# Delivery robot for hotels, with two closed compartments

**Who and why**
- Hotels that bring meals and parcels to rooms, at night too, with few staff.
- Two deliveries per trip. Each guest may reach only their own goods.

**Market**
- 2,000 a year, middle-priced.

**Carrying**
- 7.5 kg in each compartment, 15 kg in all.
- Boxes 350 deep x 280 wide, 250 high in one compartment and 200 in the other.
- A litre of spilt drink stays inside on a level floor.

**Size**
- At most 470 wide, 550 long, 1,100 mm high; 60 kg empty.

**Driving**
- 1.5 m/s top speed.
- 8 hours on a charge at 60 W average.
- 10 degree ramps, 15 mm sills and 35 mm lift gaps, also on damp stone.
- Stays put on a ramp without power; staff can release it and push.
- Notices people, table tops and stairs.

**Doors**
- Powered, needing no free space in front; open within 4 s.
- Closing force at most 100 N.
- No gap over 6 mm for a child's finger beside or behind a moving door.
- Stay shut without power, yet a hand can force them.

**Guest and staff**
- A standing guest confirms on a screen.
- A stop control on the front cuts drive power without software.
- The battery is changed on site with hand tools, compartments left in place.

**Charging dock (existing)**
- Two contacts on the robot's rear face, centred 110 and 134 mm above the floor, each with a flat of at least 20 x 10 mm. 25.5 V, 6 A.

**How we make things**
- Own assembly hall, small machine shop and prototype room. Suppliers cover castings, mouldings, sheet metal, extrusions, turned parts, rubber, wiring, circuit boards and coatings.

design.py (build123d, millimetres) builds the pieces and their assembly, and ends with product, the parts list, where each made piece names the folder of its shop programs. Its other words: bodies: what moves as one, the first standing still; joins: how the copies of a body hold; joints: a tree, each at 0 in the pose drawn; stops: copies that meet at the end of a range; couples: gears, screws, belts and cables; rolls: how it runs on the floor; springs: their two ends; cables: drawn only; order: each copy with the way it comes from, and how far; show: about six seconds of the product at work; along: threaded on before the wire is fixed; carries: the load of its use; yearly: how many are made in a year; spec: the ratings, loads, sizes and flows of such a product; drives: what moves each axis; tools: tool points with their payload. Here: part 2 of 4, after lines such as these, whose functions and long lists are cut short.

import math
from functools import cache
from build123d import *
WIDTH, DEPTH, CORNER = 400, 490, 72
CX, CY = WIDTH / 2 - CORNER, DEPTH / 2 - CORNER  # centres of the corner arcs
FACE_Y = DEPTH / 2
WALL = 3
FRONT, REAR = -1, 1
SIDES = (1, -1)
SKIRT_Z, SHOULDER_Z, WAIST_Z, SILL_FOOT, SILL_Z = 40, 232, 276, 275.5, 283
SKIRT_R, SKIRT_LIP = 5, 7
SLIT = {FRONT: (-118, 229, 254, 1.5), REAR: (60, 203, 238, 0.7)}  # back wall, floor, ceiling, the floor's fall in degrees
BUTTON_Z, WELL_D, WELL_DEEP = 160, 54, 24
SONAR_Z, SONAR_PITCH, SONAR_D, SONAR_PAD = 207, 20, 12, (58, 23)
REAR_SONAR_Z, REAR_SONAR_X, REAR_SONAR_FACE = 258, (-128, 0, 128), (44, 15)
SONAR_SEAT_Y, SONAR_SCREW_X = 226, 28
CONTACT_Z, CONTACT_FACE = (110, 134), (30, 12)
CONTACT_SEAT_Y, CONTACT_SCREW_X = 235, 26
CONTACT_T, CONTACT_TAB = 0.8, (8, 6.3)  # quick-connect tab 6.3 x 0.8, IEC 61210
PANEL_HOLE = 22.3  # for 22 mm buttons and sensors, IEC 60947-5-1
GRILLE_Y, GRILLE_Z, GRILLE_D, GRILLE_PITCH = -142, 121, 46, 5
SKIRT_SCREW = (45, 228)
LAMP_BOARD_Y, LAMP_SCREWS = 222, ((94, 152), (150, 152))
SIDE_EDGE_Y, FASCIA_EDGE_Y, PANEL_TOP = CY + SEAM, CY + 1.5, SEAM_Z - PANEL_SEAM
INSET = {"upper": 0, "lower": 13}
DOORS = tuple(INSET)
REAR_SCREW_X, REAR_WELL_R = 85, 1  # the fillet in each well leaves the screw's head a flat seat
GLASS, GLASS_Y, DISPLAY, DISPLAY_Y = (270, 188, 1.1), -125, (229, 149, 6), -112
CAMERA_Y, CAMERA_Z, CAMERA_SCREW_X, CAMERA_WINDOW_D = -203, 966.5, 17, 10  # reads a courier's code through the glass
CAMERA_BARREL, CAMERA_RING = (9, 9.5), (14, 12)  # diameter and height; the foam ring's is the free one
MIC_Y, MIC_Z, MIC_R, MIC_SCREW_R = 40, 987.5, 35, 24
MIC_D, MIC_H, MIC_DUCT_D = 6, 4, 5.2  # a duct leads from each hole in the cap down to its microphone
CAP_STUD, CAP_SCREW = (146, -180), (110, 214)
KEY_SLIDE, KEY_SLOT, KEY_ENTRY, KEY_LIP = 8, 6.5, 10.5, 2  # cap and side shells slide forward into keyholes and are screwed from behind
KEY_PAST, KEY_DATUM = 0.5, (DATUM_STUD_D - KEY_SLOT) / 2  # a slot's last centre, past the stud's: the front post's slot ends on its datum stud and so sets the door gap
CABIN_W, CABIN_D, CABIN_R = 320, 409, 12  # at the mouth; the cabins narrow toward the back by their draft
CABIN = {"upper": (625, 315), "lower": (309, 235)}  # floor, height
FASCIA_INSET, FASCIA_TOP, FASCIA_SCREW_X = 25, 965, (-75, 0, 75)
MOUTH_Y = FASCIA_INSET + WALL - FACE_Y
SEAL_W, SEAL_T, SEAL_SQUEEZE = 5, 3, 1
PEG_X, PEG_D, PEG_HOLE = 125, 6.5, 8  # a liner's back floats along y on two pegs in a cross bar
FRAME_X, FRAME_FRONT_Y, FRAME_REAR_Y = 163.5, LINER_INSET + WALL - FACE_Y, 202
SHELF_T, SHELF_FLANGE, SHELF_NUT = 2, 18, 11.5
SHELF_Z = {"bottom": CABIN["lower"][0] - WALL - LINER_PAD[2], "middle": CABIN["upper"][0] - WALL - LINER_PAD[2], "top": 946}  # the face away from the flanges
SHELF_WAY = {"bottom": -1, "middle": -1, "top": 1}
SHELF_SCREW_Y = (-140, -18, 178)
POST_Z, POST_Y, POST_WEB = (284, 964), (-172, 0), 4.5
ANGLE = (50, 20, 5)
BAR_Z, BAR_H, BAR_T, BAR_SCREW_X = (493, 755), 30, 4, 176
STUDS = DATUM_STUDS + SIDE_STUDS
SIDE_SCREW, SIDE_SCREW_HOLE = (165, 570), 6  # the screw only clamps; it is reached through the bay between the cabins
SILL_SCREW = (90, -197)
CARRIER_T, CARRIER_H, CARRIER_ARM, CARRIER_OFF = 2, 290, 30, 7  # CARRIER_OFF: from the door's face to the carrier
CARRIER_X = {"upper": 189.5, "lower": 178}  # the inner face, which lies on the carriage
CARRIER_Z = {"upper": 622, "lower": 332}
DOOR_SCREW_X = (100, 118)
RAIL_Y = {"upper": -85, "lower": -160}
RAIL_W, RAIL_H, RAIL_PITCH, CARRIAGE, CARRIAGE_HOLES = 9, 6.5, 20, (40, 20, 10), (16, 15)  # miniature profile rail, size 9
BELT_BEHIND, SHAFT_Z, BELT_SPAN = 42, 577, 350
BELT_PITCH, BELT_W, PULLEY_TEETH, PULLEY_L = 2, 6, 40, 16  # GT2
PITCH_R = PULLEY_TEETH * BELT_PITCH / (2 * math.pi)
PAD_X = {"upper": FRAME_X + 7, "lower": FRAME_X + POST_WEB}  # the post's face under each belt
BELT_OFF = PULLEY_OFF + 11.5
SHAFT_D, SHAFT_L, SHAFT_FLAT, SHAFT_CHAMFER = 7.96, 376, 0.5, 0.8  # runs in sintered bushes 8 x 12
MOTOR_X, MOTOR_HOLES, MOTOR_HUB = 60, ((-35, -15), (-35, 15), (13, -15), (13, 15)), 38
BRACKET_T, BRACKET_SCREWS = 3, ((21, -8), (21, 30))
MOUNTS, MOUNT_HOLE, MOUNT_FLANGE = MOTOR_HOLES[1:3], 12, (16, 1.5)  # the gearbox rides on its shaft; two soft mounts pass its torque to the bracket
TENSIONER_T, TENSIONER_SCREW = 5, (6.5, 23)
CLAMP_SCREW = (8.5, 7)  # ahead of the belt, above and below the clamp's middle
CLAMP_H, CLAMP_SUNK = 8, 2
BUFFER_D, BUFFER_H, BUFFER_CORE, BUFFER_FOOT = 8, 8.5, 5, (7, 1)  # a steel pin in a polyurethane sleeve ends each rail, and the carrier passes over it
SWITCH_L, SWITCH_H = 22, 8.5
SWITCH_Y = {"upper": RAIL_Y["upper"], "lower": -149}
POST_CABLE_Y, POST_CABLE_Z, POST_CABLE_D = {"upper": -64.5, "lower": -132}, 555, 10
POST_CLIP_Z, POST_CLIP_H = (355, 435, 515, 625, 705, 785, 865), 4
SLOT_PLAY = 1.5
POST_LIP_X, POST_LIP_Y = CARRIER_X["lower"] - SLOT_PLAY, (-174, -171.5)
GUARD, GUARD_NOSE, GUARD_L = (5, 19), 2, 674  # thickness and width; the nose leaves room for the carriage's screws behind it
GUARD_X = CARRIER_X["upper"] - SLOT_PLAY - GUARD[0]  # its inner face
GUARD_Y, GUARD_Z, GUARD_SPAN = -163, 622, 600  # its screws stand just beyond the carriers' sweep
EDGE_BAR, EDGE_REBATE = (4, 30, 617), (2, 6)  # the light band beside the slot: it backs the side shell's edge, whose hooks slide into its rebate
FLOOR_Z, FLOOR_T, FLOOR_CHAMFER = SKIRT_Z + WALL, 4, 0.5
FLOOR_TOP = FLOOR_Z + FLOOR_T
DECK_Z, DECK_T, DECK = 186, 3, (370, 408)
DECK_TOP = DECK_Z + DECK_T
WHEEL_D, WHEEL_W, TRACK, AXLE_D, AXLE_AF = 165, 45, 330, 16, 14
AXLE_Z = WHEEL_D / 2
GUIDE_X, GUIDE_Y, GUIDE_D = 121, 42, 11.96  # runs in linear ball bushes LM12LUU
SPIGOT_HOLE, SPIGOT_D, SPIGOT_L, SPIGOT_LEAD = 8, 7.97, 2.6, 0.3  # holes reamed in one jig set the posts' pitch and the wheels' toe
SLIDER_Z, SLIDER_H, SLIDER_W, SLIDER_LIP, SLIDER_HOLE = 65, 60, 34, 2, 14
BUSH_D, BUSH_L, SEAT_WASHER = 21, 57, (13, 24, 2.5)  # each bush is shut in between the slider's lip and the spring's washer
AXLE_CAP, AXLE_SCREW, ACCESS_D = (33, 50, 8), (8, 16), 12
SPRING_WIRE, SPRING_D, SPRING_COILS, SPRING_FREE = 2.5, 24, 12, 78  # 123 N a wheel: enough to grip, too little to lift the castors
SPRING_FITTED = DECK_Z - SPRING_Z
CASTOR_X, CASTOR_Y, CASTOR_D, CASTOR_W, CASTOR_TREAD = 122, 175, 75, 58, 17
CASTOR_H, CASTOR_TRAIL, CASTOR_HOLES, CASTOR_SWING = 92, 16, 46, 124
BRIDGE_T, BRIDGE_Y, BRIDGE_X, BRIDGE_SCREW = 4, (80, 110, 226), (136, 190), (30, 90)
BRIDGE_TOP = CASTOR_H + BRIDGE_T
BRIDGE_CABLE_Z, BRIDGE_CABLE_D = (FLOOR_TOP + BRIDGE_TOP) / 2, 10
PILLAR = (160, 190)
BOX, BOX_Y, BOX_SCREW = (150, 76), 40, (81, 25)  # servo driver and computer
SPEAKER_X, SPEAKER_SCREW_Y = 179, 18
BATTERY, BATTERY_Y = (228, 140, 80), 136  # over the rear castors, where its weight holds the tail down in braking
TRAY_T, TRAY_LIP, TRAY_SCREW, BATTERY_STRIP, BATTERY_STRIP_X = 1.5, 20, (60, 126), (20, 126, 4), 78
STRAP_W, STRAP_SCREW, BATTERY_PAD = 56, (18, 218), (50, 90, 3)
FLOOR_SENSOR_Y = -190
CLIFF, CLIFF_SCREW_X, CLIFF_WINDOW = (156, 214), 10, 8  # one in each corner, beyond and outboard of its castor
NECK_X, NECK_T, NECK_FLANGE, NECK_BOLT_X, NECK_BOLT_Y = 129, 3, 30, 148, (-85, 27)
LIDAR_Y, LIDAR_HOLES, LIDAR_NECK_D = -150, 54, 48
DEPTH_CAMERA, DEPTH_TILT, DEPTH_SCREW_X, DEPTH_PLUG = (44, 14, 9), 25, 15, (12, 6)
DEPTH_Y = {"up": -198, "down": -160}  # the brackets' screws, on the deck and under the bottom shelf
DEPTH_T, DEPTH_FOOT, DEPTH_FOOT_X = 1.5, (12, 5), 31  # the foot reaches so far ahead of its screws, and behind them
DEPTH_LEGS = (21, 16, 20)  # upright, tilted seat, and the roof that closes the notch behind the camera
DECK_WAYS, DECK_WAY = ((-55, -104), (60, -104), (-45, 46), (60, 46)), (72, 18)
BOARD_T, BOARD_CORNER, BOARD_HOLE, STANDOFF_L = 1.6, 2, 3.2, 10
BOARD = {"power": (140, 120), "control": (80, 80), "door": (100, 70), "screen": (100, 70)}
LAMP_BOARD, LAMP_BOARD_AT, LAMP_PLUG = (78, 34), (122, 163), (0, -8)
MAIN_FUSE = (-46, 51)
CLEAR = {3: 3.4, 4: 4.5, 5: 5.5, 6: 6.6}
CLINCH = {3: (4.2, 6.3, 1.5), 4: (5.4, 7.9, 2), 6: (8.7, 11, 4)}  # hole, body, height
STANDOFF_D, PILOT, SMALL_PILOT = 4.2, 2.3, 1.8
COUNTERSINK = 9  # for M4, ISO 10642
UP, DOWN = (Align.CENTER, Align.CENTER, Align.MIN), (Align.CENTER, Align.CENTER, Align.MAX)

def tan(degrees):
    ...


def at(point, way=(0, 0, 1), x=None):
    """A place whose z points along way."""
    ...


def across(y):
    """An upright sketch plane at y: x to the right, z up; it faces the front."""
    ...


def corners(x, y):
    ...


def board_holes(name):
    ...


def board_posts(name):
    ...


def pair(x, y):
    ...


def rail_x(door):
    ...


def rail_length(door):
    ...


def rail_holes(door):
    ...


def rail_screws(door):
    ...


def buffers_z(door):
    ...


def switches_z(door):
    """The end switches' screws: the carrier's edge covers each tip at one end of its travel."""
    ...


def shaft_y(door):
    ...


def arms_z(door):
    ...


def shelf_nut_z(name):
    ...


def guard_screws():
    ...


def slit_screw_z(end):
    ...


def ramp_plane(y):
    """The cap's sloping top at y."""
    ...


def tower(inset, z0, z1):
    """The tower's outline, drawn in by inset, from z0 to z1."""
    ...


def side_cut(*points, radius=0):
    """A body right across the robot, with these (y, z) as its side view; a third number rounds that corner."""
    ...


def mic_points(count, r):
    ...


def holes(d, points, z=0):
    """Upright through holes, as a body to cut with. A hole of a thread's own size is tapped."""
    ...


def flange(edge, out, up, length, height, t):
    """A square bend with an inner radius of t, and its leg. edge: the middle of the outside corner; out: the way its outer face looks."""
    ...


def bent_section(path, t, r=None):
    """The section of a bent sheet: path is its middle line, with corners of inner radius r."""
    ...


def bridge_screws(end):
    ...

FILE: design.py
def castor_screws(end):
    return [(s * CASTOR_X + x, end * CASTOR_Y + y) for s in SIDES for x, y in corners(CASTOR_HOLES / 2, CASTOR_HOLES / 2)]


def box_screws(end):
    return [(x, end * BOX_Y + y) for x, y in corners(*BOX_SCREW)]


def tray_screws():
    return pair(*TRAY_SCREW) + pair(*STRAP_SCREW)


def cliff_screws(end):
    return [(x + s * CLIFF_SCREW_X, end * y) for x, y in pair(*CLIFF) for s in SIDES]


def depth_screws(look):
    return pair(DEPTH_FOOT_X, DEPTH_Y[look])


def spigot_holes(z, way):
    """For the guide posts, with a lead-in in the face at z that looks along way."""
    with BuildPart() as pins:
        with Locations(*[at((x, y, z), (0, 0, way)) for x, y in corners(GUIDE_X, GUIDE_Y)]):
            Cylinder(SPIGOT_HOLE / 2, 16)
            Cone(SPIGOT_HOLE / 2, SPIGOT_HOLE / 2 + SPIGOT_LEAD, SPIGOT_LEAD, align=DOWN)
    return pins.part


def speaker_screws(end):
    return [(x, -end * GRILLE_Y + y) for x, y in corners(SPEAKER_X, SPEAKER_SCREW_Y)]


def axle_screws():
    return [(s * GUIDE_X + x, y) for s in SIDES for x, y in corners(*AXLE_SCREW)]


def neck_bolts():
    return [(s * NECK_BOLT_X, y) for s in SIDES for y in NECK_BOLT_Y]


def lidar_screws():
    return [(x, LIDAR_Y + y) for x, y in corners(LIDAR_HOLES / 2, LIDAR_HOLES / 2)]


def bracket_screws():
    return [(s * (MOTOR_X + x), shaft_y(door) + s * y) for door, s in zip(DOORS, SIDES) for x, y in BRACKET_SCREWS]


def floor_blank():
    inset = SKIRT_LIP + 1
    with BuildPart() as plate:
        with BuildSketch() as plan:
            RectangleRounded(WIDTH - 2 * inset, DEPTH - 2 * inset, CORNER - inset)
            with Locations(*[(s * (TRACK / 2 + 14), 0) for s in SIDES]):
                RectangleRounded(WHEEL_W + 35, WHEEL_D + 5, 10, mode=Mode.SUBTRACT)
            with Locations(*corners(CASTOR_X + CASTOR_SWING / 2, CASTOR_Y + CASTOR_SWING / 2)):
                RectangleRounded(2 * CASTOR_SWING, 2 * CASTOR_SWING, CASTOR_SWING / 2, mode=Mode.SUBTRACT)
        extrude(amount=FLOOR_T)
        add(spigot_holes(FLOOR_T, 1), mode=Mode.SUBTRACT)
        add(holes(ACCESS_D, axle_screws()), mode=Mode.SUBTRACT)  # a key reaches the axle caps from below
        add(holes(4, bridge_screws(FRONT) + bridge_screws(REAR) + box_screws(FRONT) + box_screws(REAR) + corners(*SKIRT_SCREW)), mode=Mode.SUBTRACT)
        add(holes(PANEL_HOLE, [(0, FLOOR_SENSOR_Y)]), mode=Mode.SUBTRACT)
    return plate.part


def make_floor_plate():
    """Its outline and the access holes are chamfered on both faces, since hands reach them under the skirt."""
    with BuildPart() as plate:
        add(floor_blank())
        outline = [edge for face in plate.faces().filter_by(Plane.XY) for edge in face.outer_wire().edges()]
        access = plate.edges().filter_by(GeomType.CIRCLE).filter_by(lambda e: math.isclose(e.radius, ACCESS_D / 2))
        chamfer([*outline, *access], FLOOR_CHAMFER)
    return plate.part


def make_castor_bridge():
    """Drawn as the rear one."""
    (foot, web, tip), (narrow, wide), half = BRIDGE_Y, BRIDGE_X, BRIDGE_T / 2
    section = bent_section([(foot, FLOOR_TOP + half), (web - half, FLOOR_TOP + half), (web - half, CASTOR_H + half), (tip, CASTOR_H + half)], BRIDGE_T)
    with BuildPart() as bridge:
        extrude(Plane.YZ * section, amount=wide, both=True)
        with BuildSketch() as plan:
            half_plan = [(narrow, foot - 1), (narrow, web + 6), (wide, web + 6), (wide, tip - 30), (wide - 24, tip)]
            Polygon(*half_plan, *[(-x, y) for x, y in half_plan[::-1]], align=None)
        extrude(amount=BRIDGE_TOP, mode=Mode.INTERSECT)
        add(holes(CLEAR[4], bridge_screws(REAR), FLOOR_TOP), mode=Mode.SUBTRACT)
        for d, points in ((CLEAR[5], castor_screws(REAR)), (CLEAR[6], corners(*PILLAR)[2:]), (4, tray_screws()), (CLEAR[4], speaker_screws(REAR)),
                          (CLIFF_WINDOW, pair(*CLIFF)), (3, cliff_screws(REAR))):
            add(holes(d, points, CASTOR_H), mode=Mode.SUBTRACT)
        with Locations(at((0, web, BRIDGE_CABLE_Z), (0, 1, 0))):
            Cylinder(BRIDGE_CABLE_D / 2, 3 * BRIDGE_T, mode=Mode.SUBTRACT)  # the floor sensor's lead
    return bridge.part


def make_deck():
    with BuildPart() as deck:
        with BuildSketch():
            RectangleRounded(*DECK, 45)
            with Locations(*DECK_WAYS):
                SlotOverall(*DECK_WAY, mode=Mode.SUBTRACT)
        extrude(amount=DECK_T)
        add(spigot_holes(0, -1), mode=Mode.SUBTRACT)
        add(holes(CLEAR[6], corners(*PILLAR) + neck_bolts()), mode=Mode.SUBTRACT)
        add(holes(CLEAR[3], lidar_screws()), mode=Mode.SUBTRACT)
        add(holes(STANDOFF_D, board_posts("power") + board_posts("control") + depth_screws("up")), mode=Mode.SUBTRACT)
    return deck.part


def depth_path():
    """The middle line of the depth bracket in (y, z), about its foot's screws."""
    (ahead, behind), (upright, seat, roof), tilt = DEPTH_FOOT, DEPTH_LEGS, math.radians(DEPTH_TILT)
    y, z = seat * math.sin(tilt) - ahead, upright + seat * math.cos(tilt)
    return [(behind, DEPTH_T / 2), (-ahead, DEPTH_T / 2), (-ahead, upright), (y, z), (y + roof, z)]


def depth_seat():
    """The bracket's tilted face; z is the way the camera looks."""
    low, high = (Vector(0, *corner) for corner in depth_path()[2:4])
    return Plane(origin=(low + high) / 2, x_dir=(1, 0, 0), z_dir=(0, -1, tan(DEPTH_TILT))).offset(DEPTH_T / 2)


def make_depth_bracket():
    """Drawn as the one on the deck, which looks up; the other hangs upside down."""
    behind = DEPTH_FOOT[1]
    with BuildPart() as bracket:
        extrude(Plane.YZ * bent_section(depth_path(), DEPTH_T), amount=DEPTH_CAMERA[0] / 2, both=True)
        with BuildSketch():  # ears, so that a driver reaches the screws past the roof
            RectangleRounded(2 * (DEPTH_FOOT_X + behind), 2 * behind, 2)
            with Locations(*pair(DEPTH_FOOT_X, 0)):
                Circle(CLEAR[3] / 2, mode=Mode.SUBTRACT)
        extrude(amount=DEPTH_T)
        with BuildSketch(depth_seat()):
            SlotOverall(*DEPTH_PLUG)
            with Locations(*pair(DEPTH_SCREW_X, 0)):
                Circle(CLEAR[3] / 2)
        extrude(amount=-DEPTH_T, mode=Mode.SUBTRACT)
    return bracket.part


NECK_Y = (SLIT[FRONT][0] + WALL, SLIT[REAR][0] - WALL)
NECK_H = SHELF_Z["bottom"] - SHELF_T - DECK_TOP
NECK_Z = DECK_TOP + NECK_H / 2


def make_neck():
    """A tray on edge between deck and tower; its end flanges take the screws in the two slits."""
    t, long, mid = NECK_T, NECK_Y[1] - NECK_Y[0], sum(NECK_Y) / 2
    with BuildPart() as neck:
        with Locations((t / 2, mid, 0)):
            Box(t, long - 4 * t, NECK_H - 4 * t)
        for s, y in zip((-1, 1), NECK_Y):
            add(flange((0, mid, s * NECK_H / 2), (0, 0, s), (1, 0, 0), long - 6 * t, NECK_FLANGE, t))
            add(flange((0, y, 0), (0, s, 0), (1, 0, 0), NECK_H - 6 * t, NECK_FLANGE, t))
            add(holes(CLINCH[6][0], [(NECK_BOLT_X - NECK_X, y) for y in NECK_BOLT_Y], s * NECK_H / 2), mode=Mode.SUBTRACT)
        with Locations(*[at((NECK_BOLT_X - NECK_X, y, z), (0, 1, 0)) for end, y in zip((FRONT, REAR), NECK_Y) for z in {slit_screw_z(end) - NECK_Z, NECK_Z - slit_screw_z(end)}]):
            Cylinder(CLINCH[4][0] / 2, 3 * t, mode=Mode.SUBTRACT)
    return neck.part


def make_battery_tray():
    """Lips at the front and the sides; the pack slides out to the rear."""
    t, x, nose, tail = TRAY_T, BATTERY[0] / 2 + 0.5 + TRAY_T, BATTERY_Y - BATTERY[1] / 2 - 0.5 - TRAY_T, BRIDGE_Y[2]
    with BuildPart() as tray:
        with Locations((0, (nose + 2 * t + tail) / 2, 0)):
            Box(2 * x - 4 * t, tail - nose - 2 * t, t, align=UP)
        add(flange((0, nose, 0), (0, -1, 0), (0, 0, 1), 2 * x - 8 * t, TRAY_LIP, t))
        for s in SIDES:
            add(flange((s * x, BATTERY_Y, 0), (s, 0, 0), (0, 0, 1), BATTERY[1] - 8, TRAY_LIP, t))
        add(holes(CLEAR[4], tray_screws()), mode=Mode.SUBTRACT)
        add(holes(11, [(u, v) for u, v in castor_screws(REAR) if abs(u) < x]), mode=Mode.SUBTRACT)  # over the castors' screws
    return tray.part


def make_battery_strap():
    """A Z that closes the tray's rear end; its upper leg lies under the deck and presses a foam pad on the pack."""
    t, y, top = TRAY_T, BATTERY_Y + BATTERY[1] / 2 + 0.5 + TRAY_T / 2, DECK_Z - BRIDGE_TOP - 1.5 * TRAY_T
    section = bent_section([(BATTERY_Y - 25, top), (y, top), (y, t / 2), (BRIDGE_Y[2], t / 2)], t)
    with BuildPart() as strap:
        extrude(Plane.YZ * section, amount=STRAP_W / 2, both=True)
        add(holes(CLEAR[4], pair(*STRAP_SCREW)), mode=Mode.SUBTRACT)
    return strap.part


GUIDE_L, GUIDE_CHAMFER, GUIDE_THREAD = DECK_Z - FLOOR_TOP, 0.3, (14, 18)  # between the shoulders; depth of the thread and of its hole
GUIDE_FLATS, GUIDE_AF = (GUIDE_L - 18, GUIDE_L - 6), 10  # for a spanner, above the bushes' travel


def make_guide_post():
    with BuildPart() as post:
        Cylinder(GUIDE_D / 2, GUIDE_L, align=UP)
        with Locations((0, 0, GUIDE_L / 2)):
            Cylinder(SPIGOT_D / 2, GUIDE_L + 2 * SPIGOT_L)
        chamfer(post.edges().filter_by(GeomType.CIRCLE).filter_by(lambda e: e.radius > SPIGOT_HOLE / 2 or not -1 < e.center().Z < GUIDE_L + 1), GUIDE_CHAMFER)
        with Locations(*[(s * (GUIDE_AF / 2 + 1), 0, GUIDE_FLATS[0]) for s in SIDES]):
            Box(2, GUIDE_D, GUIDE_FLATS[1] - GUIDE_FLATS[0], align=UP, mode=Mode.SUBTRACT)
        with Locations(at((0, 0, -SPIGOT_L)), at((0, 0, GUIDE_L + SPIGOT_L), (0, 0, -1))):
            Cylinder(2.5, GUIDE_THREAD[0], align=UP, mode=Mode.SUBTRACT)
            Cylinder(2.1, GUIDE_THREAD[1], align=UP, mode=Mode.SUBTRACT)
    return post.part


SLIDER_FOOT, SLIDER_SEAT, SLIDER_THREAD = SLIDER_Z - AXLE_Z, 0.5 - AXLE_AF / 2, (16, 20)
AXLE_POCKET, AXLE_SLOT, BUSH_CHAMFER = AXLE_CAP[1] + 2, AXLE_D + 0.1, 0.5
WASHER_SEAT = (SEAT_WASHER[1] + 0.2, SLIDER_H - SLIDER_LIP - BUSH_L)  # diameter and depth


def make_slider():
    """About the wheel's axle. The cap draws the axle's upper flat against the roof of the slot."""
    with BuildPart() as slider:
        with BuildSketch(Plane.XY.offset(SLIDER_FOOT)):
            SlotCenterToCenter(2 * GUIDE_Y, SLIDER_W, rotation=90)
        extrude(amount=SLIDER_H)
        with Locations(*[(0, s * GUIDE_Y, SLIDER_FOOT + SLIDER_H) for s in SIDES]):
            Hole(SLIDER_HOLE / 2)
            CounterBoreHole(BUSH_D / 2, WASHER_SEAT[0] / 2, WASHER_SEAT[1], SLIDER_H - SLIDER_LIP)
            with Locations((0, 0, -WASHER_SEAT[1])):
                Cone(BUSH_D / 2, BUSH_D / 2 + BUSH_CHAMFER, BUSH_CHAMFER, align=DOWN, mode=Mode.SUBTRACT)
        with Locations((0, 0, SLIDER_SEAT)):
            Box(SLIDER_W, AXLE_POCKET, SLIDER_H, align=DOWN, mode=Mode.SUBTRACT)
            with Locations(*corners(*AXLE_SCREW)):
                Cylinder(3, SLIDER_THREAD[0], align=UP, mode=Mode.SUBTRACT)
                Cylinder(2.5, SLIDER_THREAD[1], align=UP, mode=Mode.SUBTRACT)
        Box(SLIDER_W, AXLE_SLOT, AXLE_AF, mode=Mode.SUBTRACT)
    return slider.part


def make_axle_cap():
    with BuildPart() as cap:
        Box(*AXLE_CAP, align=UP)
        with Locations(*[(x, y, AXLE_CAP[2]) for x, y in corners(*AXLE_SCREW)]):
            Hole(CLEAR[6] / 2)
    return cap.part


def tube(bore, d, length):
    with BuildPart() as ring:
        Cylinder(d / 2, length, align=UP)
        Cylinder(bore / 2, length, align=UP, mode=Mode.SUBTRACT)
    return ring.part


def make_suspension_spring():
    return tube(SPRING_D - 2 * SPRING_WIRE, SPRING_D, SPRING_FITTED)


def shelf_nuts(name):
    """Each clinch nut's place on the outer face of a flange, and the way that face looks."""
    z = shelf_nut_z(name)
    return [((s * FRAME_X, y, z), (s, 0, 0)) for s in SIDES for y in SHELF_SCREW_Y] + [((x, FRAME_FRONT_Y, z), (0, -1, 0)) for x in FASCIA_SCREW_X]


def make_shelf(name, *patterns, rear_flange=2 * FRAME_X - 14):
    t, way, rear, nose, wing = SHELF_T, SHELF_WAY[name], FRAME_REAR_Y - 2, CX - 2, POST_Y[0] - 4
    side = [(nose, FRAME_FRONT_Y + 2 * t), (FRAME_X - 2 * t, wing), (FRAME_X - 2 * t, rear - 2 * t)]
    with BuildPart() as shelf:
        with BuildSketch():
            Polygon(*side, *[(-x, y) for x, y in side[::-1]], align=None)
        extrude(amount=way * t)
        add(flange((0, FRAME_FRONT_Y, 0), (0, -1, 0), (0, 0, way), 2 * nose - 4, SHELF_FLANGE, t))
        add(flange((0, rear, 0), (0, 1, 0), (0, 0, way), rear_flange, SHELF_FLANGE, t))
        for s in SIDES:
            add(flange((s * FRAME_X, (POST_Y[0] + rear - 7) / 2, 0), (s, 0, 0), (0, 0, way), rear - 7 - POST_Y[0], SHELF_FLANGE, t))
        with Locations(*[at((x, y, z - SHELF_Z[name]), out) for (x, y, z), out in shelf_nuts(name)]):
            Cylinder(CLINCH[4][0] / 2, 3 * t, mode=Mode.SUBTRACT)
        for d, points in patterns:
            add(holes(d, points), mode=Mode.SUBTRACT)
    return shelf.part


def make_bottom_shelf():
    return make_shelf("bottom", (CLEAR[6], neck_bolts()), (CLEAR[3], [(s * SILL_SCREW[0], SILL_SCREW[1]) for s in SIDES]), (CLINCH[3][0], depth_screws("down")))


def make_middle_shelf():
    return make_shelf("middle", (CLEAR[4], bracket_screws()), (STANDOFF_D, board_posts("door")))


def key_slot(width, past):
    with BuildSketch() as slot:
        with Locations((0, (KEY_SLIDE - past) / 2)):
            SlotCenterToCenter(KEY_SLIDE + past, width, rotation=90)
    return slot.sketch


def keyhole(past=KEY_PAST):
    """About the stud as it sits; the head enters at +y."""
    with BuildSketch() as hole:
        add(key_slot(KEY_SLOT, past))
        with Locations((0, KEY_SLIDE)):
            Circle(KEY_ENTRY / 2)
    return hole.sketch


def sunk_keyhole(wall, past=KEY_PAST):
    """In a wall that lies below z = 0: a pocket for the stud's head leaves the lip."""
    with BuildPart() as cut:
        extrude(keyhole(past), amount=-wall)
        extrude(key_slot(KEY_ENTRY, past), amount=KEY_LIP - wall)
    return cut.part


def make_top_shelf():
    with BuildPart() as shelf:
        add(make_shelf("top", rear_flange=2 * CAP_SCREW[0] - 36))
        with BuildSketch():
            with Locations(*pair(CAP_SCREW[0], CAP_SCREW[1] - 10)):
                RectangleRounded(28, 36, 5)
        extrude(amount=SHELF_T)
        add(holes(CLEAR[4], pair(*CAP_SCREW)), mode=Mode.SUBTRACT)
        with BuildSketch():
            with Locations(*pair(*CAP_STUD)):
                add(keyhole())
        extrude(amount=SHELF_T, mode=Mode.SUBTRACT)
    return shelf.part


IDLER_Z = SHAFT_Z + BELT_SPAN


def tensioner_screws(door):
    return [(shaft_y(door) + s * TENSIONER_SCREW[0], IDLER_Z - TENSIONER_SCREW[1]) for s in SIDES]


def post_section(side):
    """The front post's extrusion: a web, a lip along the door slot, a box that lifts the upper door's rail, and a pad under its belt."""
    box_y, box_x = (RAIL_Y["upper"] - 15, RAIL_Y["upper"] + 13), rail_x("upper")
    with BuildSketch() as section:
        for (y0, y1), x in ((POST_Y, PAD_X["lower"]), (POST_LIP_Y, POST_LIP_X), (box_y, box_x), ((shaft_y("upper") - 14, shaft_y("upper") + 14), PAD_X["upper"])):
            with Locations((side * (FRAME_X + x) / 2, (y0 + y1) / 2)):
                Rectangle(x - FRAME_X, y1 - y0)
        fillet(section.vertices(), 0.8)
        with Locations((side * (FRAME_X + box_x) / 2, sum(box_y) / 2)):
            RectangleRounded(box_x - FRAME_X - 2 * POST_WEB, box_y[1] - box_y[0] - 8, 1.5, mode=Mode.SUBTRACT)
    return section.sketch


def post_holes(side):
    """(y, z, x of the face, diameter, depth) of each hole from the outside; 3 and 4 are tapped, 12 is reamed for a bush."""
    found = [(y, shelf_nut_z(name), PAD_X["lower"], CLEAR[4]) for name in SHELF_Z for y in SHELF_SCREW_Y if y < 0]
    for door in DOORS:
        found += [(RAIL_Y[door], z, rail_x(door), 3) for z in rail_screws(door) + buffers_z(door)]
        found += [(SWITCH_Y[door], z, rail_x(door), 3) for z in switches_z(door) if side > 0]
        found += [(y, z, PAD_X[door], 4) for y, z in tensioner_screws(door)] + [(shaft_y(door), SHAFT_Z, PAD_X[door], 12)]
        found += [(POST_CABLE_Y[door], POST_CABLE_Z, PAD_X["lower"], POST_CABLE_D)] * (side > 0)
    return [(y, z, x, d, POST_WEB if x == rail_x("upper") else x - FRAME_X) for y, z, x, d in found]


def make_front_post(side):
    with BuildPart() as post:
        extrude(Plane.XY.offset(POST_Z[0]) * post_section(side), amount=POST_Z[1] - POST_Z[0], dir=(0, 0, 1))
        for y, z, x, d, deep in post_holes(side):
            with Locations(at((side * x, y, z), (side, 0, 0))):
                Hole(d / 2, deep + 0.5)
        with Locations(*[at((side * FRAME_X, y, z), (-side, 0, 0)) for y, z in guard_screws()]):
            CounterSinkHole(CLEAR[4] / 2, COUNTERSINK / 2, POST_WEB + 0.5, 90)
        with Locations(*[at((side * FRAME_X, y, z), (-side, 0, 0), (0, 0, side)) for y, z in STUDS if y < 0]):
            add(sunk_keyhole(POST_WEB, KEY_DATUM), mode=Mode.SUBTRACT)
    return post.part


def make_right_front_post():
    return make_front_post(1)


def make_left_front_post():
    return make_front_post(-1)


POST_MID = sum(POST_Z) / 2


def rear_post_holes():
    """Along the post from its middle: shelf and side shell screws with their holes' sizes (both ways round), keyholes, cross bar screws."""
    screws = [(SHELF_SCREW_Y[2], shelf_nut_z(name), CLEAR[4]) for name in SHELF_Z] + [(*SIDE_SCREW, SIDE_SCREW_HOLE)]
    return (sorted({(FRAME_REAR_Y - y, k * (z - POST_MID), d) for y, z, d in screws for k in SIDES}), [(FRAME_REAR_Y - y, z - POST_MID) for y, z in STUDS if y > 0],
            [(BAR_SCREW_X - FRAME_X, z - POST_MID) for z in BAR_Z])


def make_rear_post():
    long, short, t = ANGLE
    screws, keyholes, bars = rear_post_holes()
    with BuildPart() as post:
        with BuildSketch():
            Polygon((0, 0), (short, 0), (short, t), (t, t), (t, long), (0, long), align=None)
        extrude(amount=(POST_Z[1] - POST_Z[0]) / 2, both=True)
        for y, z, d in screws:
            with Locations(at((0, y, z), (-1, 0, 0))):
                Hole(d / 2, t + 1)
        with Locations(*[at((0, y, z), (-1, 0, 0), (0, 0, -1)) for y, z in keyholes]):
            add(sunk_keyhole(t), mode=Mode.SUBTRACT)
        with Locations(*[at((x, 0, z), (0, -1, 0)) for x, z in bars]):
            Hole(2, t + 1)
    return post.part


def make_cross_bar():
    with BuildPart() as bar:
        with BuildSketch():
            RectangleRounded(2 * BAR_SCREW_X + 14, BAR_H, 3)
        extrude(amount=BAR_T)
        for d, x in ((CLEAR[4], BAR_SCREW_X), (PEG_HOLE, PEG_X), (4, REAR_SCREW_X)):
            add(holes(d, pair(x, 0)), mode=Mode.SUBTRACT)
    return bar.part


GUARD_HOLES = [(SIDE_EDGE_Y + y, z - GUARD_Z) for y, z in guard_screws()]  # from the front edge, and from mid-length


def guard_section():
    """About the front edge of the guard's inner face; the nose reaches in toward the lower carrier."""
    (t, width), nose = GUARD, CARRIER_X["lower"] + CARRIER_T + SLOT_PLAY - GUARD_X
    with BuildSketch() as section:
        Polygon((nose, 0), (t, 0), (t, width), (0, width), (0, GUARD_NOSE), (nose, GUARD_NOSE), align=None)
        fillet(section.vertices(), 0.5)
    return section.sketch


def make_door_guard():
    with BuildPart() as guard:
        extrude(guard_section(), amount=GUARD_L / 2, both=True)
        with Locations(*[at((GUARD[0], y, z), (1, 0, 0)) for y, z in GUARD_HOLES]):
            Hole(CLEAR[4] / 2)
    return guard.part


def make_edge_bar():
    """About the front edge of its inner face."""
    t, width, length = EDGE_BAR
    with BuildPart() as bar:
        with BuildSketch():
            Rectangle(t, width, align=(Align.MIN, Align.MIN))
            with Locations((0, width)):
                Rectangle(*EDGE_REBATE, align=(Align.MIN, Align.MAX), mode=Mode.SUBTRACT)
        extrude(amount=length / 2, both=True)
        with Locations(*[at((t, y, z), (1, 0, 0)) for y, z in GUARD_HOLES]):
            CounterSinkHole(CLEAR[4] / 2, COUNTERSINK / 2, counter_sink_angle=90)
    return bar.part


# ---------------------------------------------------------------- door drives

def carriage_screws(door):
    return [(RAIL_Y[door] + y, CARRIER_Z[door] + CARRIER_H / 2 + z) for z, y in corners(CARRIAGE_HOLES[0] / 2, CARRIAGE_HOLES[1] / 2)]


def clamp_screws(door):
    return [(shaft_y(door) - PITCH_R - CLAMP_SCREW[0], arms_z(door)[1] + s * CLAMP_SCREW[1]) for s in SIDES]

def make_carrier(door, side):
    """A web on the carriage, two arms rolled round the corner to the door's bosses, and a tongue for the belt clamp."""
    x, y, z = CARRIER_X[door] + CARRIER_T / 2, INSET[door] + CARRIER_OFF + CARRIER_T / 2 - FACE_Y, CARRIER_Z[door]
    tongue, web = shaft_y(door) - PITCH_R + 5, (max(RAIL_Y[door] - 35, 1 - CY), RAIL_Y[door] + 15)
    section = bent_section([(DOOR_SCREW_X[0] - 8, y), (x, y), (x, tongue)], CARRIER_T, CARRIER_X[door] - CX)
    with BuildPart() as carrier:
        extrude(Plane.XY.offset(z) * section, amount=CARRIER_H, dir=(0, 0, 1))
        add(side_cut((-FACE_Y, z + CARRIER_ARM), (web[0], z + CARRIER_ARM), (web[0], z + CARRIER_H - CARRIER_ARM), (-FACE_Y, z + CARRIER_H - CARRIER_ARM), radius=0.9), mode=Mode.SUBTRACT)
        add(side_cut((web[1], z - 9), (0, z - 9), (0, z + CARRIER_H - CARRIER_ARM), (web[1], z + CARRIER_H - CARRIER_ARM), radius=3), mode=Mode.SUBTRACT)
        with Locations(*[at((x, v, w), (1, 0, 0)) for v, w in carriage_screws(door)], *[at((u, y, w), (0, 1, 0)) for u in DOOR_SCREW_X for w in arms_z(door)]):
            Cylinder(CLEAR[3] / 2, 2 * CARRIER_T, mode=Mode.SUBTRACT)
        with Locations(*[at((x, v, w), (1, 0, 0)) for v, w in clamp_screws(door)]):
            Cylinder((CLEAR[3] if door == "upper" else CLINCH[3][0]) / 2, 2 * CARRIER_T, mode=Mode.SUBTRACT)
        if side < 0:
            mirror(about=Plane.YZ, mode=Mode.REPLACE)
    return carrier.part


def make_upper_right_carrier():
    return make_carrier("upper", 1)


def make_upper_left_carrier():
    return make_carrier("upper", -1)


def make_lower_right_carrier():
    return make_carrier("lower", 1)


def make_lower_left_carrier():
    return make_carrier("lower", -1)


SHAFT_FLATS = ((-SHAFT_L / 2, 16 - SHAFT_L / 2), (MOTOR_X - MOTOR_HUB - 6, MOTOR_X - MOTOR_HUB + 6), (SHAFT_L / 2 - 16, SHAFT_L / 2))  # under the three set screws


def make_cross_shaft():
    with BuildPart() as shaft:
        Cylinder(SHAFT_D / 2, SHAFT_L, rotation=(0, 90, 0))
        chamfer(shaft.edges().filter_by(GeomType.CIRCLE), SHAFT_CHAMFER)
        for x0, x1 in SHAFT_FLATS:
            with Locations(((x0 + x1) / 2, 0, SHAFT_FLAT - 4)):
                Box(x1 - x0, SHAFT_D, 2, align=DOWN, mode=Mode.SUBTRACT)
    return shaft.part


def make_motor_bracket():
    """A torque arm, about the cross shaft; x = 0 is the gearbox's face."""
    t, x, top = BRACKET_T, MOUNT_FLANGE[1], SHELF_Z["middle"] - SHELF_T - SHAFT_Z
    section = bent_section([(x + t / 2, -26), (x + t / 2, top - t / 2), (BRACKET_SCREWS[0][0] + 8, top - t / 2)], t)
    with BuildPart() as bracket:
        extrude(across(11) * section, amount=35, both=True)
        with Locations(*[at((x, -u, -v), (1, 0, 0)) for u, v in MOUNTS]):
            Hole(MOUNT_HOLE / 2, t + 1)
        with Locations(at((x, 0, 0), (1, 0, 0))):
            Hole(7, t + 1)
        add(holes(CLINCH[4][0], BRACKET_SCREWS, top), mode=Mode.SUBTRACT)
    return bracket.part


def make_tensioner():
    """About the idler's screw; the slots let it be drawn up to tighten the belt."""
    with BuildPart() as plate:
        with BuildSketch():
            with Locations((0, 12)):
                RectangleRounded(26, 44, 3)
            Circle(2, mode=Mode.SUBTRACT)
            with Locations(*[(s * TENSIONER_SCREW[0], TENSIONER_SCREW[1]) for s in SIDES]):
                SlotCenterToCenter(6, CLEAR[4], rotation=90, mode=Mode.SUBTRACT)
        extrude(amount=TENSIONER_T)
    return plate.part


def make_charge_contact():
    """A hat that stands on two bosses and shows through the rear base shell; one foot ends in the tab for its lead."""
    t, x, top, toe = CONTACT_T, (CONTACT_FACE[0] - CONTACT_T) / 2, FACE_Y - CONTACT_SEAT_Y, CONTACT_SCREW_X + 5
    section = bent_section([(-toe, -t / 2), (-x, -t / 2), (-x, top), (x, top), (x, -t / 2), (toe, -t / 2)], t)
    with BuildPart() as contact:
        extrude(Plane.XZ * section, amount=CONTACT_FACE[1] / 2, both=True)
        with BuildSketch() as tab:
            with Locations((toe + CONTACT_TAB[0] / 2, 0)):
                Rectangle(*CONTACT_TAB)
            chamfer(tab.vertices().group_by(Axis.X)[-1], 1)
        extrude(amount=-t)
        add(holes(3.2, [(s * CONTACT_SCREW_X, 0) for s in SIDES]), mode=Mode.SUBTRACT)
    return contact.part


def bare_board(size, points, d=BOARD_HOLE):
    with BuildPart() as board:
        with BuildSketch():
            RectangleRounded(*size, BOARD_CORNER)
        extrude(amount=BOARD_T)
        add(holes(d, points), mode=Mode.SUBTRACT)
    return board.part


LAMP_BOARD_HOLES = [(x - LAMP_BOARD_AT[0], z - LAMP_BOARD_AT[1]) for x, z in LAMP_SCREWS]


def make_power_board():
    with BuildPart() as board:
        add(bare_board(BOARD["power"], board_holes("power")))
        add(holes(2.4, [(MAIN_FUSE[0], MAIN_FUSE[1] + 1.2)]), mode=Mode.SUBTRACT)  # the fuse holder's peg
    return board.part


def make_control_board():
    return bare_board(BOARD["control"], board_holes("control"))


def make_door_board():
    return bare_board(BOARD["door"], board_holes("door"))


def make_lamp_board():
    return bare_board(LAMP_BOARD, LAMP_BOARD_HOLES)


# ---------------------------------------------------------------- bought units

def turned(*profile):
    """A body of revolution about z, from its (radius, z) outline."""
    with BuildPart() as body:
        with BuildSketch(Plane.XZ):
            Polygon(*profile, align=None)
        revolve(axis=Axis.Z)
    return body.part


AXLE_END, AXLE_COLLAR = GUIDE_X - SLIDER_W / 2 - TRACK / 2, GUIDE_X + SLIDER_W / 2 - TRACK / 2  # from the wheel's middle, outward
RIM_D = 132


def make_hub_motor_axle():
    """The fixed part: axle with two flats, and on it the stator, which holds the brake."""
    with BuildPart() as axle:
        add(turned((0, AXLE_END), (AXLE_D / 2 - 0.5, AXLE_END), (AXLE_D / 2, AXLE_END + 0.5), (AXLE_D / 2, AXLE_COLLAR), (11, AXLE_COLLAR), (11, -24.2), (8.5, -24.2),
                   (8.5, -3), (30, -3), (30, -12), (54, -12), (54, 12), (8.5, 12), (8.5, 20), (0, 20)))
        with Locations(*[(0, s * (AXLE_AF / 2 + 2), (AXLE_END + AXLE_COLLAR) / 2) for s in SIDES]):
            Box(AXLE_D, 4, SLIDER_W, mode=Mode.SUBTRACT)
        with Locations((0, 0, AXLE_END)):
            Cylinder(3.5, 20, align=UP, mode=Mode.SUBTRACT)  # the lead leaves through the axle
    return axle.part


def make_hub_motor_rotor():
    r, w = RIM_D / 2, WHEEL_W / 2
    with BuildPart() as rotor:
        add(turned((8.55, -24), (22, -24), (50, 4 - w), (r - 3, 4 - w), (r - 3, 1 - w), (r, 1 - w), (r, w - 1), (r - 3, w - 1), (r - 3, w - 4), (50, w - 4), (22, 24), (0, 24),
                   (0, 20.1), (8.55, 20.1), (8.55, 13), (20, 13), (22, 15), (54.6, 15), (54.6, -15), (22, -15), (20, -13), (8.55, -13)))
        with Locations((0, 0, w - 4)):
            with PolarLocations(57, 6):
                Cylinder(3, 1.5, align=UP)  # the cover's screws
    return rotor.part


def make_hub_motor_tyre():
    with BuildPart() as tyre:
        add(tube(RIM_D, WHEEL_D, WHEEL_W).moved(Pos(0, 0, -WHEEL_W / 2)))
        fillet(tyre.edges().filter_by(GeomType.CIRCLE).group_by(SortBy.RADIUS)[-1], 8)
        for z in (-7, 5):
            add(tube(WHEEL_D - 3, WHEEL_D + 2, 2).moved(Pos(0, 0, z)), mode=Mode.SUBTRACT)
        with Locations(*[(0, 0, s * 16) for s in SIDES]):
            with PolarLocations(WHEEL_D / 2, 24, start_angle=7.5):
                Box(4, 2.5, 12, mode=Mode.SUBTRACT)
    return tyre.part


CASTOR_AXLE = CASTOR_D / 2 - CASTOR_H  # from the top of its plate; the wheels trail toward +y


def make_castor_plate():
    with BuildPart() as plate:
        with BuildSketch():
            RectangleRounded(60, 60, 5)
        extrude(amount=-5)
        add(holes(5, corners(CASTOR_HOLES / 2, CASTOR_HOLES / 2)), mode=Mode.SUBTRACT)
        Cylinder(21, 11, align=DOWN)  # ball race
        Cylinder(5, 30, align=DOWN)
        with Locations((0, 0, -30)):
            Cylinder(6.5, 3, align=DOWN)
    return plate.part


def make_castor_fork():
    gap = CASTOR_W - 2 * CASTOR_TREAD - 0.4
    with BuildPart() as fork:
        with BuildSketch(Plane.YZ):
            with Locations((CASTOR_TRAIL, CASTOR_AXLE)):
                Circle(CASTOR_D / 2 - 8)
            Polygon((-12, -11.1), (-12, -38), (CASTOR_TRAIL, CASTOR_AXLE), (CASTOR_TRAIL + 14, -30), (16, -11.1), align=None)
            with Locations((CASTOR_TRAIL, CASTOR_AXLE)):
                Circle(4.05, mode=Mode.SUBTRACT)
        extrude(amount=gap / 2, both=True)
        add(turned((0, -11.1), (20, -11.1), (20, -15), (0, -15)))
        add(turned((0, -11), (5.05, -11), (5.05, -29.9), (6.6, -29.9), (6.6, -33.1), (0, -33.1)), mode=Mode.SUBTRACT)
    return fork.part


def make_castor_wheels():
    with BuildPart() as wheels:
        with Locations(*[at((s * (CASTOR_W - CASTOR_TREAD) / 2, 0, 0), (1, 0, 0)) for s in SIDES]):
            Cylinder(CASTOR_D / 2, CASTOR_TREAD)
        fillet(wheels.edges().filter_by(GeomType.CIRCLE), 5)
        with Locations(*[at((s * CASTOR_W / 2, 0, 0), (1, 0, 0)) for s in SIDES]):
            Cylinder(22, 4, mode=Mode.SUBTRACT)
        Cylinder(4, CASTOR_W - 1, rotation=(0, 90, 0))
    return wheels.part


def make_linear_bush():
    with BuildPart() as bush:
        add(tube(12, BUSH_D, BUSH_L))
        chamfer(bush.edges().filter_by(GeomType.CIRCLE).group_by(SortBy.RADIUS)[-1], 0.4)
        for z in (5.5, BUSH_L - 6.8):
            add(tube(BUSH_D - 1, BUSH_D + 1, 1.3).moved(Pos(0, 0, z)), mode=Mode.SUBTRACT)
    return bush.part


def make_pillar():
    length = DECK_Z - BRIDGE_TOP
    with BuildPart() as pillar:
        with BuildSketch():
            RegularPolygon(6.5, 6, major_radius=False)
        extrude(amount=length)
        with Locations((0, 0, 0), (0, 0, length)):
            Cylinder(3, 28, mode=Mode.SUBTRACT)
    return pillar.part


def block(x, y, z, r=0):
    with BuildPart() as body:
        Box(x, y, z, align=UP)
        if r:
            fillet(body.edges().filter_by(Axis.Z), r)
    return body.part


BATTERY_SOCKET, BATTERY_SOCKET_AT = (18, 11, 22), (-64, 28)  # on the rear face, with the harness's angled plug in it: XT60 and three signal pins
DRIVER_H, DRIVER_PLUGS = 33, {"supply": (-55, -27), "bus": (55, -27), "right": (58, 10), "left": (-58, 10)}
COMPUTER_H, COMPUTER_PLUGS = 38, {"supply": (-20, -27), "lidar": (10, -27), "bus": (36, -27), "right": (62, -27), "left": (-62, -27),
                                  "up": (-41, -27), "down": (-58, -8), "network": (58, 5)}


def make_battery():
    with BuildPart() as pack:
        Box(*BATTERY, align=UP)
        fillet(pack.edges(), 4)
        with Locations((BATTERY_SOCKET_AT[0], (BATTERY[1] + BATTERY_SOCKET[1]) / 2, BATTERY_SOCKET_AT[1])):
            Box(*BATTERY_SOCKET)
    return pack.part


def finned_box(height, plugs):
    with BuildPart() as case:
        add(block(*BOX, height, 3))
        add(block(2 * BOX_SCREW[0] + 12, 2 * BOX_SCREW[1] + 12, 2, 3))
        with Locations((0, 0, height)):
            with GridLocations(6, 1, 11, 1):
                Box(3, 36, 12, mode=Mode.SUBTRACT)
            with Locations(*plugs.values()):
                Box(18, 9, 8, align=UP)
        add(holes(CLEAR[4], corners(*BOX_SCREW)), mode=Mode.SUBTRACT)
    return case.part


def make_speaker():
    """An enclosed speaker; its cone looks along +x."""
    with BuildPart() as case:
        add(block(26, 62, 66, 3))
        with Locations(at((13, 0, GRILLE_Z - BRIDGE_TOP), (-1, 0, 0))):
            Cone(GRILLE_D / 2, 8, 7, align=UP, mode=Mode.SUBTRACT)
        add(holes(4, [(0, s * SPEAKER_SCREW_Y) for s in SIDES]), mode=Mode.SUBTRACT)
    return case.part


LIDAR_H = SLIT[FRONT][1] + 3 - DECK_TOP


def make_lidar_base():
    with BuildPart() as base:
        add(block(68, 68, LIDAR_H - 10, 8))
        Cylinder(LIDAR_NECK_D / 2, LIDAR_H - 0.1, align=UP)
        add(holes(3, corners(LIDAR_HOLES / 2, LIDAR_HOLES / 2)), mode=Mode.SUBTRACT)
        add(turned((0, LIDAR_H), (6.05, LIDAR_H), (6.05, LIDAR_H - 12), (8.1, LIDAR_H - 12), (8.1, LIDAR_H - 15.2), (0, LIDAR_H - 15.2)), mode=Mode.SUBTRACT)
    return base.part


def make_lidar_head():
    with BuildPart() as head:
        add(turned((0, -15.1), (8, -15.1), (8, -12.1), (6, -12.1), (6, 0), (30, 0), (30, 16.5), (28.5, 18), (0, 18)))
        with Locations(*[at((s * 9, -27, 9), (0, -1, 0)) for s in SIDES]):
            Cylinder(5, 6, align=UP, mode=Mode.SUBTRACT)  # sender and receiver
    return head.part


STOP_TRAVEL = 4


def make_stop_button_body():
    return turned((0, -13), (11, -13), (11, 0), (14.75, 0), (14.75, 5), (13.75, 6), (9.1, 6), (9.1, -6), (0, -6))


def make_stop_button_head():
    with BuildPart() as head:
        add(turned((0, -2), (9, -2), (9, 6 + STOP_TRAVEL), (15, 6 + STOP_TRAVEL), (15, WELL_DEEP), (0, WELL_DEEP)))
        fillet(head.edges().group_by(Axis.Z)[-1], 3)
    return head.part


def make_stop_button_contacts():
    with BuildPart() as contacts:
        add(block(29.5, 29.5, 6, 2).moved(Pos(0, 0, -19)))
        with Locations(*[(s * 5, 0, -19) for s in SIDES]):
            Box(9.7, 38, 28, align=DOWN)
    return contacts.part


def make_panel_nut():
    with BuildPart() as nut:
        add(tube(22, 29, 6))
        with PolarLocations(14.5, 12):
            Cylinder(1.4, 12, mode=Mode.SUBTRACT)
    return nut.part


def make_push_switch():
    return turned((0, -30), (9, -30), (9, -13), (11, -13), (11, 0), (12.5, 0), (12.5, 1), (11, 2.5), (9, 2.5), (9, 3.5), (0, 3.5))


def make_floor_sensor():
    """It hangs under the nose and reads the magnetic strip that is laid before stairs and escalators."""
    return turned((0, -30), (9, -30), (9, -13), (11, -13), (11, 0), (14.5, 0), (14.5, 12), (9.5, 12), (9.5, 21), (8.5, 22), (0, 22))


def make_cliff_sensor():
    """It looks down through the castor bridge and the floor plate's open corner."""
    with BuildPart() as sensor:
        add(block(2 * CLIFF_SCREW_X + 8, 12, 2, 2))
        add(block(12, 12, 12))
        Cylinder(3, 2, align=DOWN)
        add(holes(CLEAR[3], pair(CLIFF_SCREW_X, 0)), mode=Mode.SUBTRACT)
    return sensor.part


def make_depth_camera():
    """z = 0 is its back, where the screws and the lead go in."""
    with BuildPart() as camera:
        add(block(*DEPTH_CAMERA, 2))
        with Locations(*[(x, 0, DEPTH_CAMERA[2]) for x in (0, 9)]):
            Hole(2.5, 0.5)  # lens and emitter
        with Locations(*below(pair(DEPTH_SCREW_X, 0), 0)):
            Hole(1.5, 5)
    return camera.part


def sonar(face):
    """z = 0 lies on the shell's bosses."""
    with BuildPart() as unit:
        add(block(2 * SONAR_SCREW_X + 8, 14, 2, 3).moved(Pos(0, 0, -2)))
        add(block(40, 14, 10, 2).moved(Pos(0, 0, -12)))
        extrude(face, amount=FACE_Y - SONAR_SEAT_Y - 1)
        add(holes(3.2, [(s * SONAR_SCREW_X, 0) for s in SIDES]), mode=Mode.SUBTRACT)
    return unit.part


def make_front_sonar():
    with BuildSketch() as face:
        with GridLocations(SONAR_PITCH, 1, 2, 1):
            Circle(SONAR_D / 2)
    return sonar(face.sketch)


def make_rear_sonar():
    with BuildSketch() as face:
        SlotOverall(*REAR_SONAR_FACE)
    return sonar(face.sketch)


CAMERA_WINDOW_AT = (0, CAMERA_Y - GLASS_Y)


def make_screen_glass():
    with BuildPart() as glass:
        with BuildSketch():
            RectangleRounded(*GLASS[:2], 6)
            with Locations((0, DISPLAY_Y - GLASS_Y)):
                Rectangle(DISPLAY[0] - 12, DISPLAY[1] - 13, mode=Mode.SUBTRACT)
            with Locations(CAMERA_WINDOW_AT):
                Circle(CAMERA_WINDOW_D / 2, mode=Mode.SUBTRACT)
        extrude(amount=-GLASS[2])
    return glass.part


def make_camera_window():
    """The spot of the cover glass that its black border leaves clear."""
    with BuildPart() as window:
        with Locations(CAMERA_WINDOW_AT):
            Cylinder(CAMERA_WINDOW_D / 2, GLASS[2], align=DOWN)
    return window.part


def make_display():
    with BuildPart() as display:
        with Locations((0, DISPLAY_Y - GLASS_Y, -GLASS[2])):
            Box(*DISPLAY, align=DOWN)
            Box(DISPLAY[0] - 12, DISPLAY[1] - 13, GLASS[2], align=UP)
    return display.part


def make_camera():
    with BuildPart() as camera:
        add(bare_board((2 * CAMERA_SCREW_X + 8, 12), [(s * CAMERA_SCREW_X, 0) for s in SIDES], 2.5))
        Cylinder(CAMERA_BARREL[0] / 2, CAMERA_BARREL[1], align=UP)
    return camera.part


def make_camera_ring():
    """As it sits between the camera's board and the cap's sloping underside, where it shuts out dust and the screen's light."""
    with BuildPart() as ring:
        with Locations((0, CAMERA_Y, CAMERA_Z)):
            add(tube(CAMERA_BARREL[0], *CAMERA_RING))
        split(bisect_by=ramp_plane(CAMERA_Y).offset(0.3 - WALL), keep=Keep.BOTTOM)
    return ring.part


def make_microphone_array():
    with BuildPart() as array:
        Cylinder(MIC_R + 6, BOARD_T, align=UP)
        with Locations((0, 0, BOARD_T)):
            with PolarLocations(MIC_R, 6, start_angle=90):
                Cylinder(MIC_D / 2, MIC_H, align=UP)
        add(holes(2.5, [(x, y - MIC_Y) for x, y in mic_points(3, MIC_SCREW_R)]), mode=Mode.SUBTRACT)
    return array.part


def make_screen_computer():
    with BuildPart() as computer:
        add(bare_board(BOARD["screen"], board_holes("screen")))
        with Locations((0, 0, BOARD_T)):
            Box(36, 36, 10, align=UP)  # heat sink
            with Locations(*[(x, -30) for x in (-22, 0, 22)], *pair(28, 30)):
                Box(16, 10, 8, align=UP)  # sockets
    return computer.part


def make_cabin_seal(cabin):
    """Foam tape on the fascia's inside, round the liner's mouth."""
    floor, height = CABIN[cabin]
    with BuildPart() as seal:
        with BuildSketch(across(MOUTH_Y - 1)):
            with Locations((0, floor + height / 2)):
                RectangleRounded(CABIN_W + 2 * SEAL_W, height + 2 * SEAL_W, CABIN_R + SEAL_W)
                RectangleRounded(CABIN_W, height, CABIN_R, mode=Mode.SUBTRACT)
        extrude(amount=-35)
        add(tower(FASCIA_INSET + WALL, SILL_Z, FASCIA_TOP), mode=Mode.INTERSECT)
        add(tower(FASCIA_INSET + WALL + SEAL_T, SILL_Z, FASCIA_TOP), mode=Mode.SUBTRACT)
    return seal.part


def rail_bar(length, play):
    w, n, h = RAIL_W / 2 + play, 3.7 + play, RAIL_H
    half = [(w, -play), (w, h * 0.45), (n, h * 0.58), (n, h * 0.68), (w, h * 0.8), (w, h + 4 * play)]
    with BuildPart() as bar:
        with BuildSketch(Plane.YZ):
            Polygon(*half, *[(-y, z) for y, z in half[::-1]], align=None)
        extrude(amount=length / 2, both=True)
    return bar.part


def make_rail(door):
    with BuildPart() as rail:
        add(rail_bar(rail_length(door), 0))
        with Locations(*[(x, 0, RAIL_H) for x in rail_holes(door)]):
            CounterBoreHole(1.75, 3, 3)
    return rail.part


def make_carriage():
    length, width, top = CARRIAGE
    with BuildPart() as carriage:
        with Locations((0, 0, 2)):
            Box(length - 10, width, top - 2, align=UP)
            Box(length, width - 0.6, top - 2.4, align=UP)  # end caps
        add(rail_bar(length, 0.05), mode=Mode.SUBTRACT)
        with Locations(*[(x, y, top) for x, y in corners(CARRIAGE_HOLES[0] / 2, CARRIAGE_HOLES[1] / 2)]):
            Hole(1.5, 3.5)
    return carriage.part


def make_buffer_pin():
    """It backs the sleeve right up to where the carriage strikes."""
    (d, t), r = BUFFER_FOOT, BUFFER_CORE / 2
    return screw(3, POST_WEB, [(d / 2, 0), (d / 2, t), (r, t), (r, BUFFER_H)], 2.5)


def make_rail_buffer():
    return turned((BUFFER_CORE / 2, BUFFER_FOOT[1]), (BUFFER_D / 2, BUFFER_FOOT[1]), (BUFFER_D / 2, BUFFER_H), (BUFFER_CORE / 2, BUFFER_H))


def make_end_switch():
    with BuildPart() as switch:
        add(block(SWITCH_L, 8, SWITCH_H, 1))
        Hole(1.6)
    return switch.part


def make_door_motor():
    """Worm gearbox 58 x 40 with its motor and encoder; z = 0 is its mounting face."""
    with BuildPart() as motor:
        add(block(58, 40, 33, 3).moved(Pos(-11, 0, -33)))
        add(turned((0, 0), (15.75, 0), (15.75, 50.5), (14.25, 52), (0, 52)).moved(at((-40, 0, -16.5), (-1, 0, 0))))
        Cylinder(6.05, 70, mode=Mode.SUBTRACT)
        with Locations(*MOTOR_HOLES):
            Hole(2, 10)
    return motor.part


def make_door_motor_output():
    """The hollow shaft; the slip clutch between it and the worm wheel lies inside the gearbox."""
    with BuildPart() as sleeve:
        add(turned((4, 1.1), (6.5, 1.1), (6.5, 0.1), (6, 0.1), (6, -33.1), (9, -33.1), (9, -MOTOR_HUB - 5), (4, -MOTOR_HUB - 5)))
        with Locations(at((0, 0, -MOTOR_HUB), (0, 1, 0))):
            Cylinder(2, 10, align=UP, mode=Mode.SUBTRACT)
    return sleeve.part


@cache
def toothed_wheel(bore):
    """GT2 teeth between two flanges, about the middle of the belt."""
    r = PITCH_R - 0.254
    with BuildPart() as wheel:
        with BuildSketch():
            Circle(r)
            with PolarLocations(r, PULLEY_TEETH, start_angle=180 / PULLEY_TEETH):
                Rectangle(1.5, 1.3, mode=Mode.SUBTRACT)
        extrude(amount=3.5, both=True)
        with Locations((0, 0, -4), (0, 0, 4)):
            Cylinder(14, 1)
        Cylinder(bore / 2, 10, mode=Mode.SUBTRACT)
    return wheel.part


def make_pulley():
    with BuildPart() as pulley:
        add(toothed_wheel(8).moved(Pos(0, 0, PULLEY_L - 4.5)))
        add(tube(8, 18, PULLEY_L - 9))
        with Locations(at((0, 0, 3.5), (1, 0, 0))):
            Cylinder(2, 10, align=UP, mode=Mode.SUBTRACT)
    return pulley.part


IDLER_MID = BELT_OFF - TENSIONER_T


def make_idler_sleeve():
    return turned((2.1, 0), (5, 0), (5, IDLER_MID - 4.6), (4, IDLER_MID - 4.6), (4, IDLER_MID + 4.6), (5, IDLER_MID + 4.6), (5, IDLER_MID + 5), (2.1, IDLER_MID + 5))


def make_belt():
    """Drawn in place about the drive pulley; the idler lies along +x."""
    def point(s, h):
        run, turn = BELT_SPAN, math.pi * PITCH_R
        if s < run:
            return s, PITCH_R + h
        if s < run + turn:
            return run + (PITCH_R + h) * math.sin((s - run) / PITCH_R), (PITCH_R + h) * math.cos((s - run) / PITCH_R)
        if s < 2 * run + turn:
            return 2 * run + turn - s, -PITCH_R - h
        return -(PITCH_R + h) * math.sin((s - 2 * run - turn) / PITCH_R), -(PITCH_R + h) * math.cos((s - 2 * run - turn) / PITCH_R)

    teeth = [point((k + 0.5) * BELT_PITCH + u, h) for k in range(BELT_SPAN + PULLEY_TEETH) for u, h in ((-0.6, -0.25), (-0.3, -0.95), (0.3, -0.95), (0.6, -0.25))]
    with BuildSketch() as back:
        with Locations((BELT_SPAN / 2, 0)):
            SlotCenterToCenter(BELT_SPAN, 2 * PITCH_R + 0.76)
    with BuildPart() as belt:
        extrude(Face(back.wire(), [Wire.make_polygon(teeth)]).moved(Pos(0, 0, -BELT_W / 2)), amount=BELT_W, dir=(0, 0, 1), clean=False)
    return belt.part


CLAMP_HOLES = [(s * CLAMP_SCREW[1], CLAMP_SCREW[0]) for s in SIDES]


def make_belt_clamp(door):
    """The belt runs along x in a toothed slot, which the carrier closes. Tapped for the upper door, counterbored for the lower, so that all screws face outward."""
    with BuildPart() as clamp:
        add(block(24, 18, CLAMP_H, 1.5).moved(Pos(0, 4, 0)))
        with BuildSketch():
            with Locations((0, -0.3)):
                Rectangle(24, 1.44)
            with Locations((0, -0.75)):
                with GridLocations(BELT_PITCH, 1, 11, 1):
                    Rectangle(0.7, 0.7, mode=Mode.SUBTRACT)
        extrude(amount=BELT_W + 1, mode=Mode.SUBTRACT)
        with Locations(*[(x, y, CLAMP_H) for x, y in CLAMP_HOLES]):
            if door == "upper":
                Hole(1.5)
            else:
                CounterBoreHole(CLEAR[3] / 2, 3.1, CLAMP_SUNK)
    return clamp.part


def grommet(hole, wall):
    r = hole / 2
    return turned((r - 1.2, -wall - 1), (r - 0.2, -wall - 1), (r + 0.5, -wall), (r + 0.15, -wall), (r + 0.15, 0), (r + 1, 0), (r + 1, 1), (r - 1.2, 1))


def make_motor_grommet():
    """Half of a two-part mount: one is pushed into each side of the bracket."""
    (d, t), r, neck = MOUNT_FLANGE, MOUNT_HOLE / 2 + 0.15, BRACKET_T / 2 - 0.1
    return turned((2.5, -neck), (r - 0.4, -neck), (r, 0.4 - neck), (r, 0), (d / 2, 0), (d / 2, t), (2.5, t))


def make_deck_grommet():
    with BuildPart() as ring:
        for grown, z0, z1 in ((2, 0, 1), (0.3, -DECK_T, 0), (1, -DECK_T - 1, -DECK_T)):
            with BuildSketch(Plane.XY.offset(z0)):
                SlotOverall(DECK_WAY[0] + grown, DECK_WAY[1] + grown)
                SlotOverall(DECK_WAY[0] - 2.4, DECK_WAY[1] - 2.4, mode=Mode.SUBTRACT)
            extrude(amount=z1 - z0)
    return ring.part


CLIP_H, COUPLER = 10, (16, 32, 16)


def make_cable_clip(d):
    """The cable runs along y."""
    with BuildPart() as clip:
        add(block(16, 16, 1.5, 2))
        with BuildSketch(Plane.XZ):
            Rectangle(4, CLIP_H, align=(Align.CENTER, Align.MIN))
            with Locations((0, CLIP_H)):
                Circle(d / 2 + 1.5)
                Circle(d / 2 + 0.1, mode=Mode.SUBTRACT)
        extrude(amount=4, both=True)
    return clip.part


def make_flat_clip():
    """The lead runs along x."""
    with BuildPart() as clip:
        add(block(10, 10, 0.8, 1))
        add(block(6, 5, POST_CLIP_H))
        with Locations(at((0, 0, POST_CLIP_H / 2), (1, 0, 0))):
            Cylinder(1.1, 10, mode=Mode.SUBTRACT)
    return clip.part
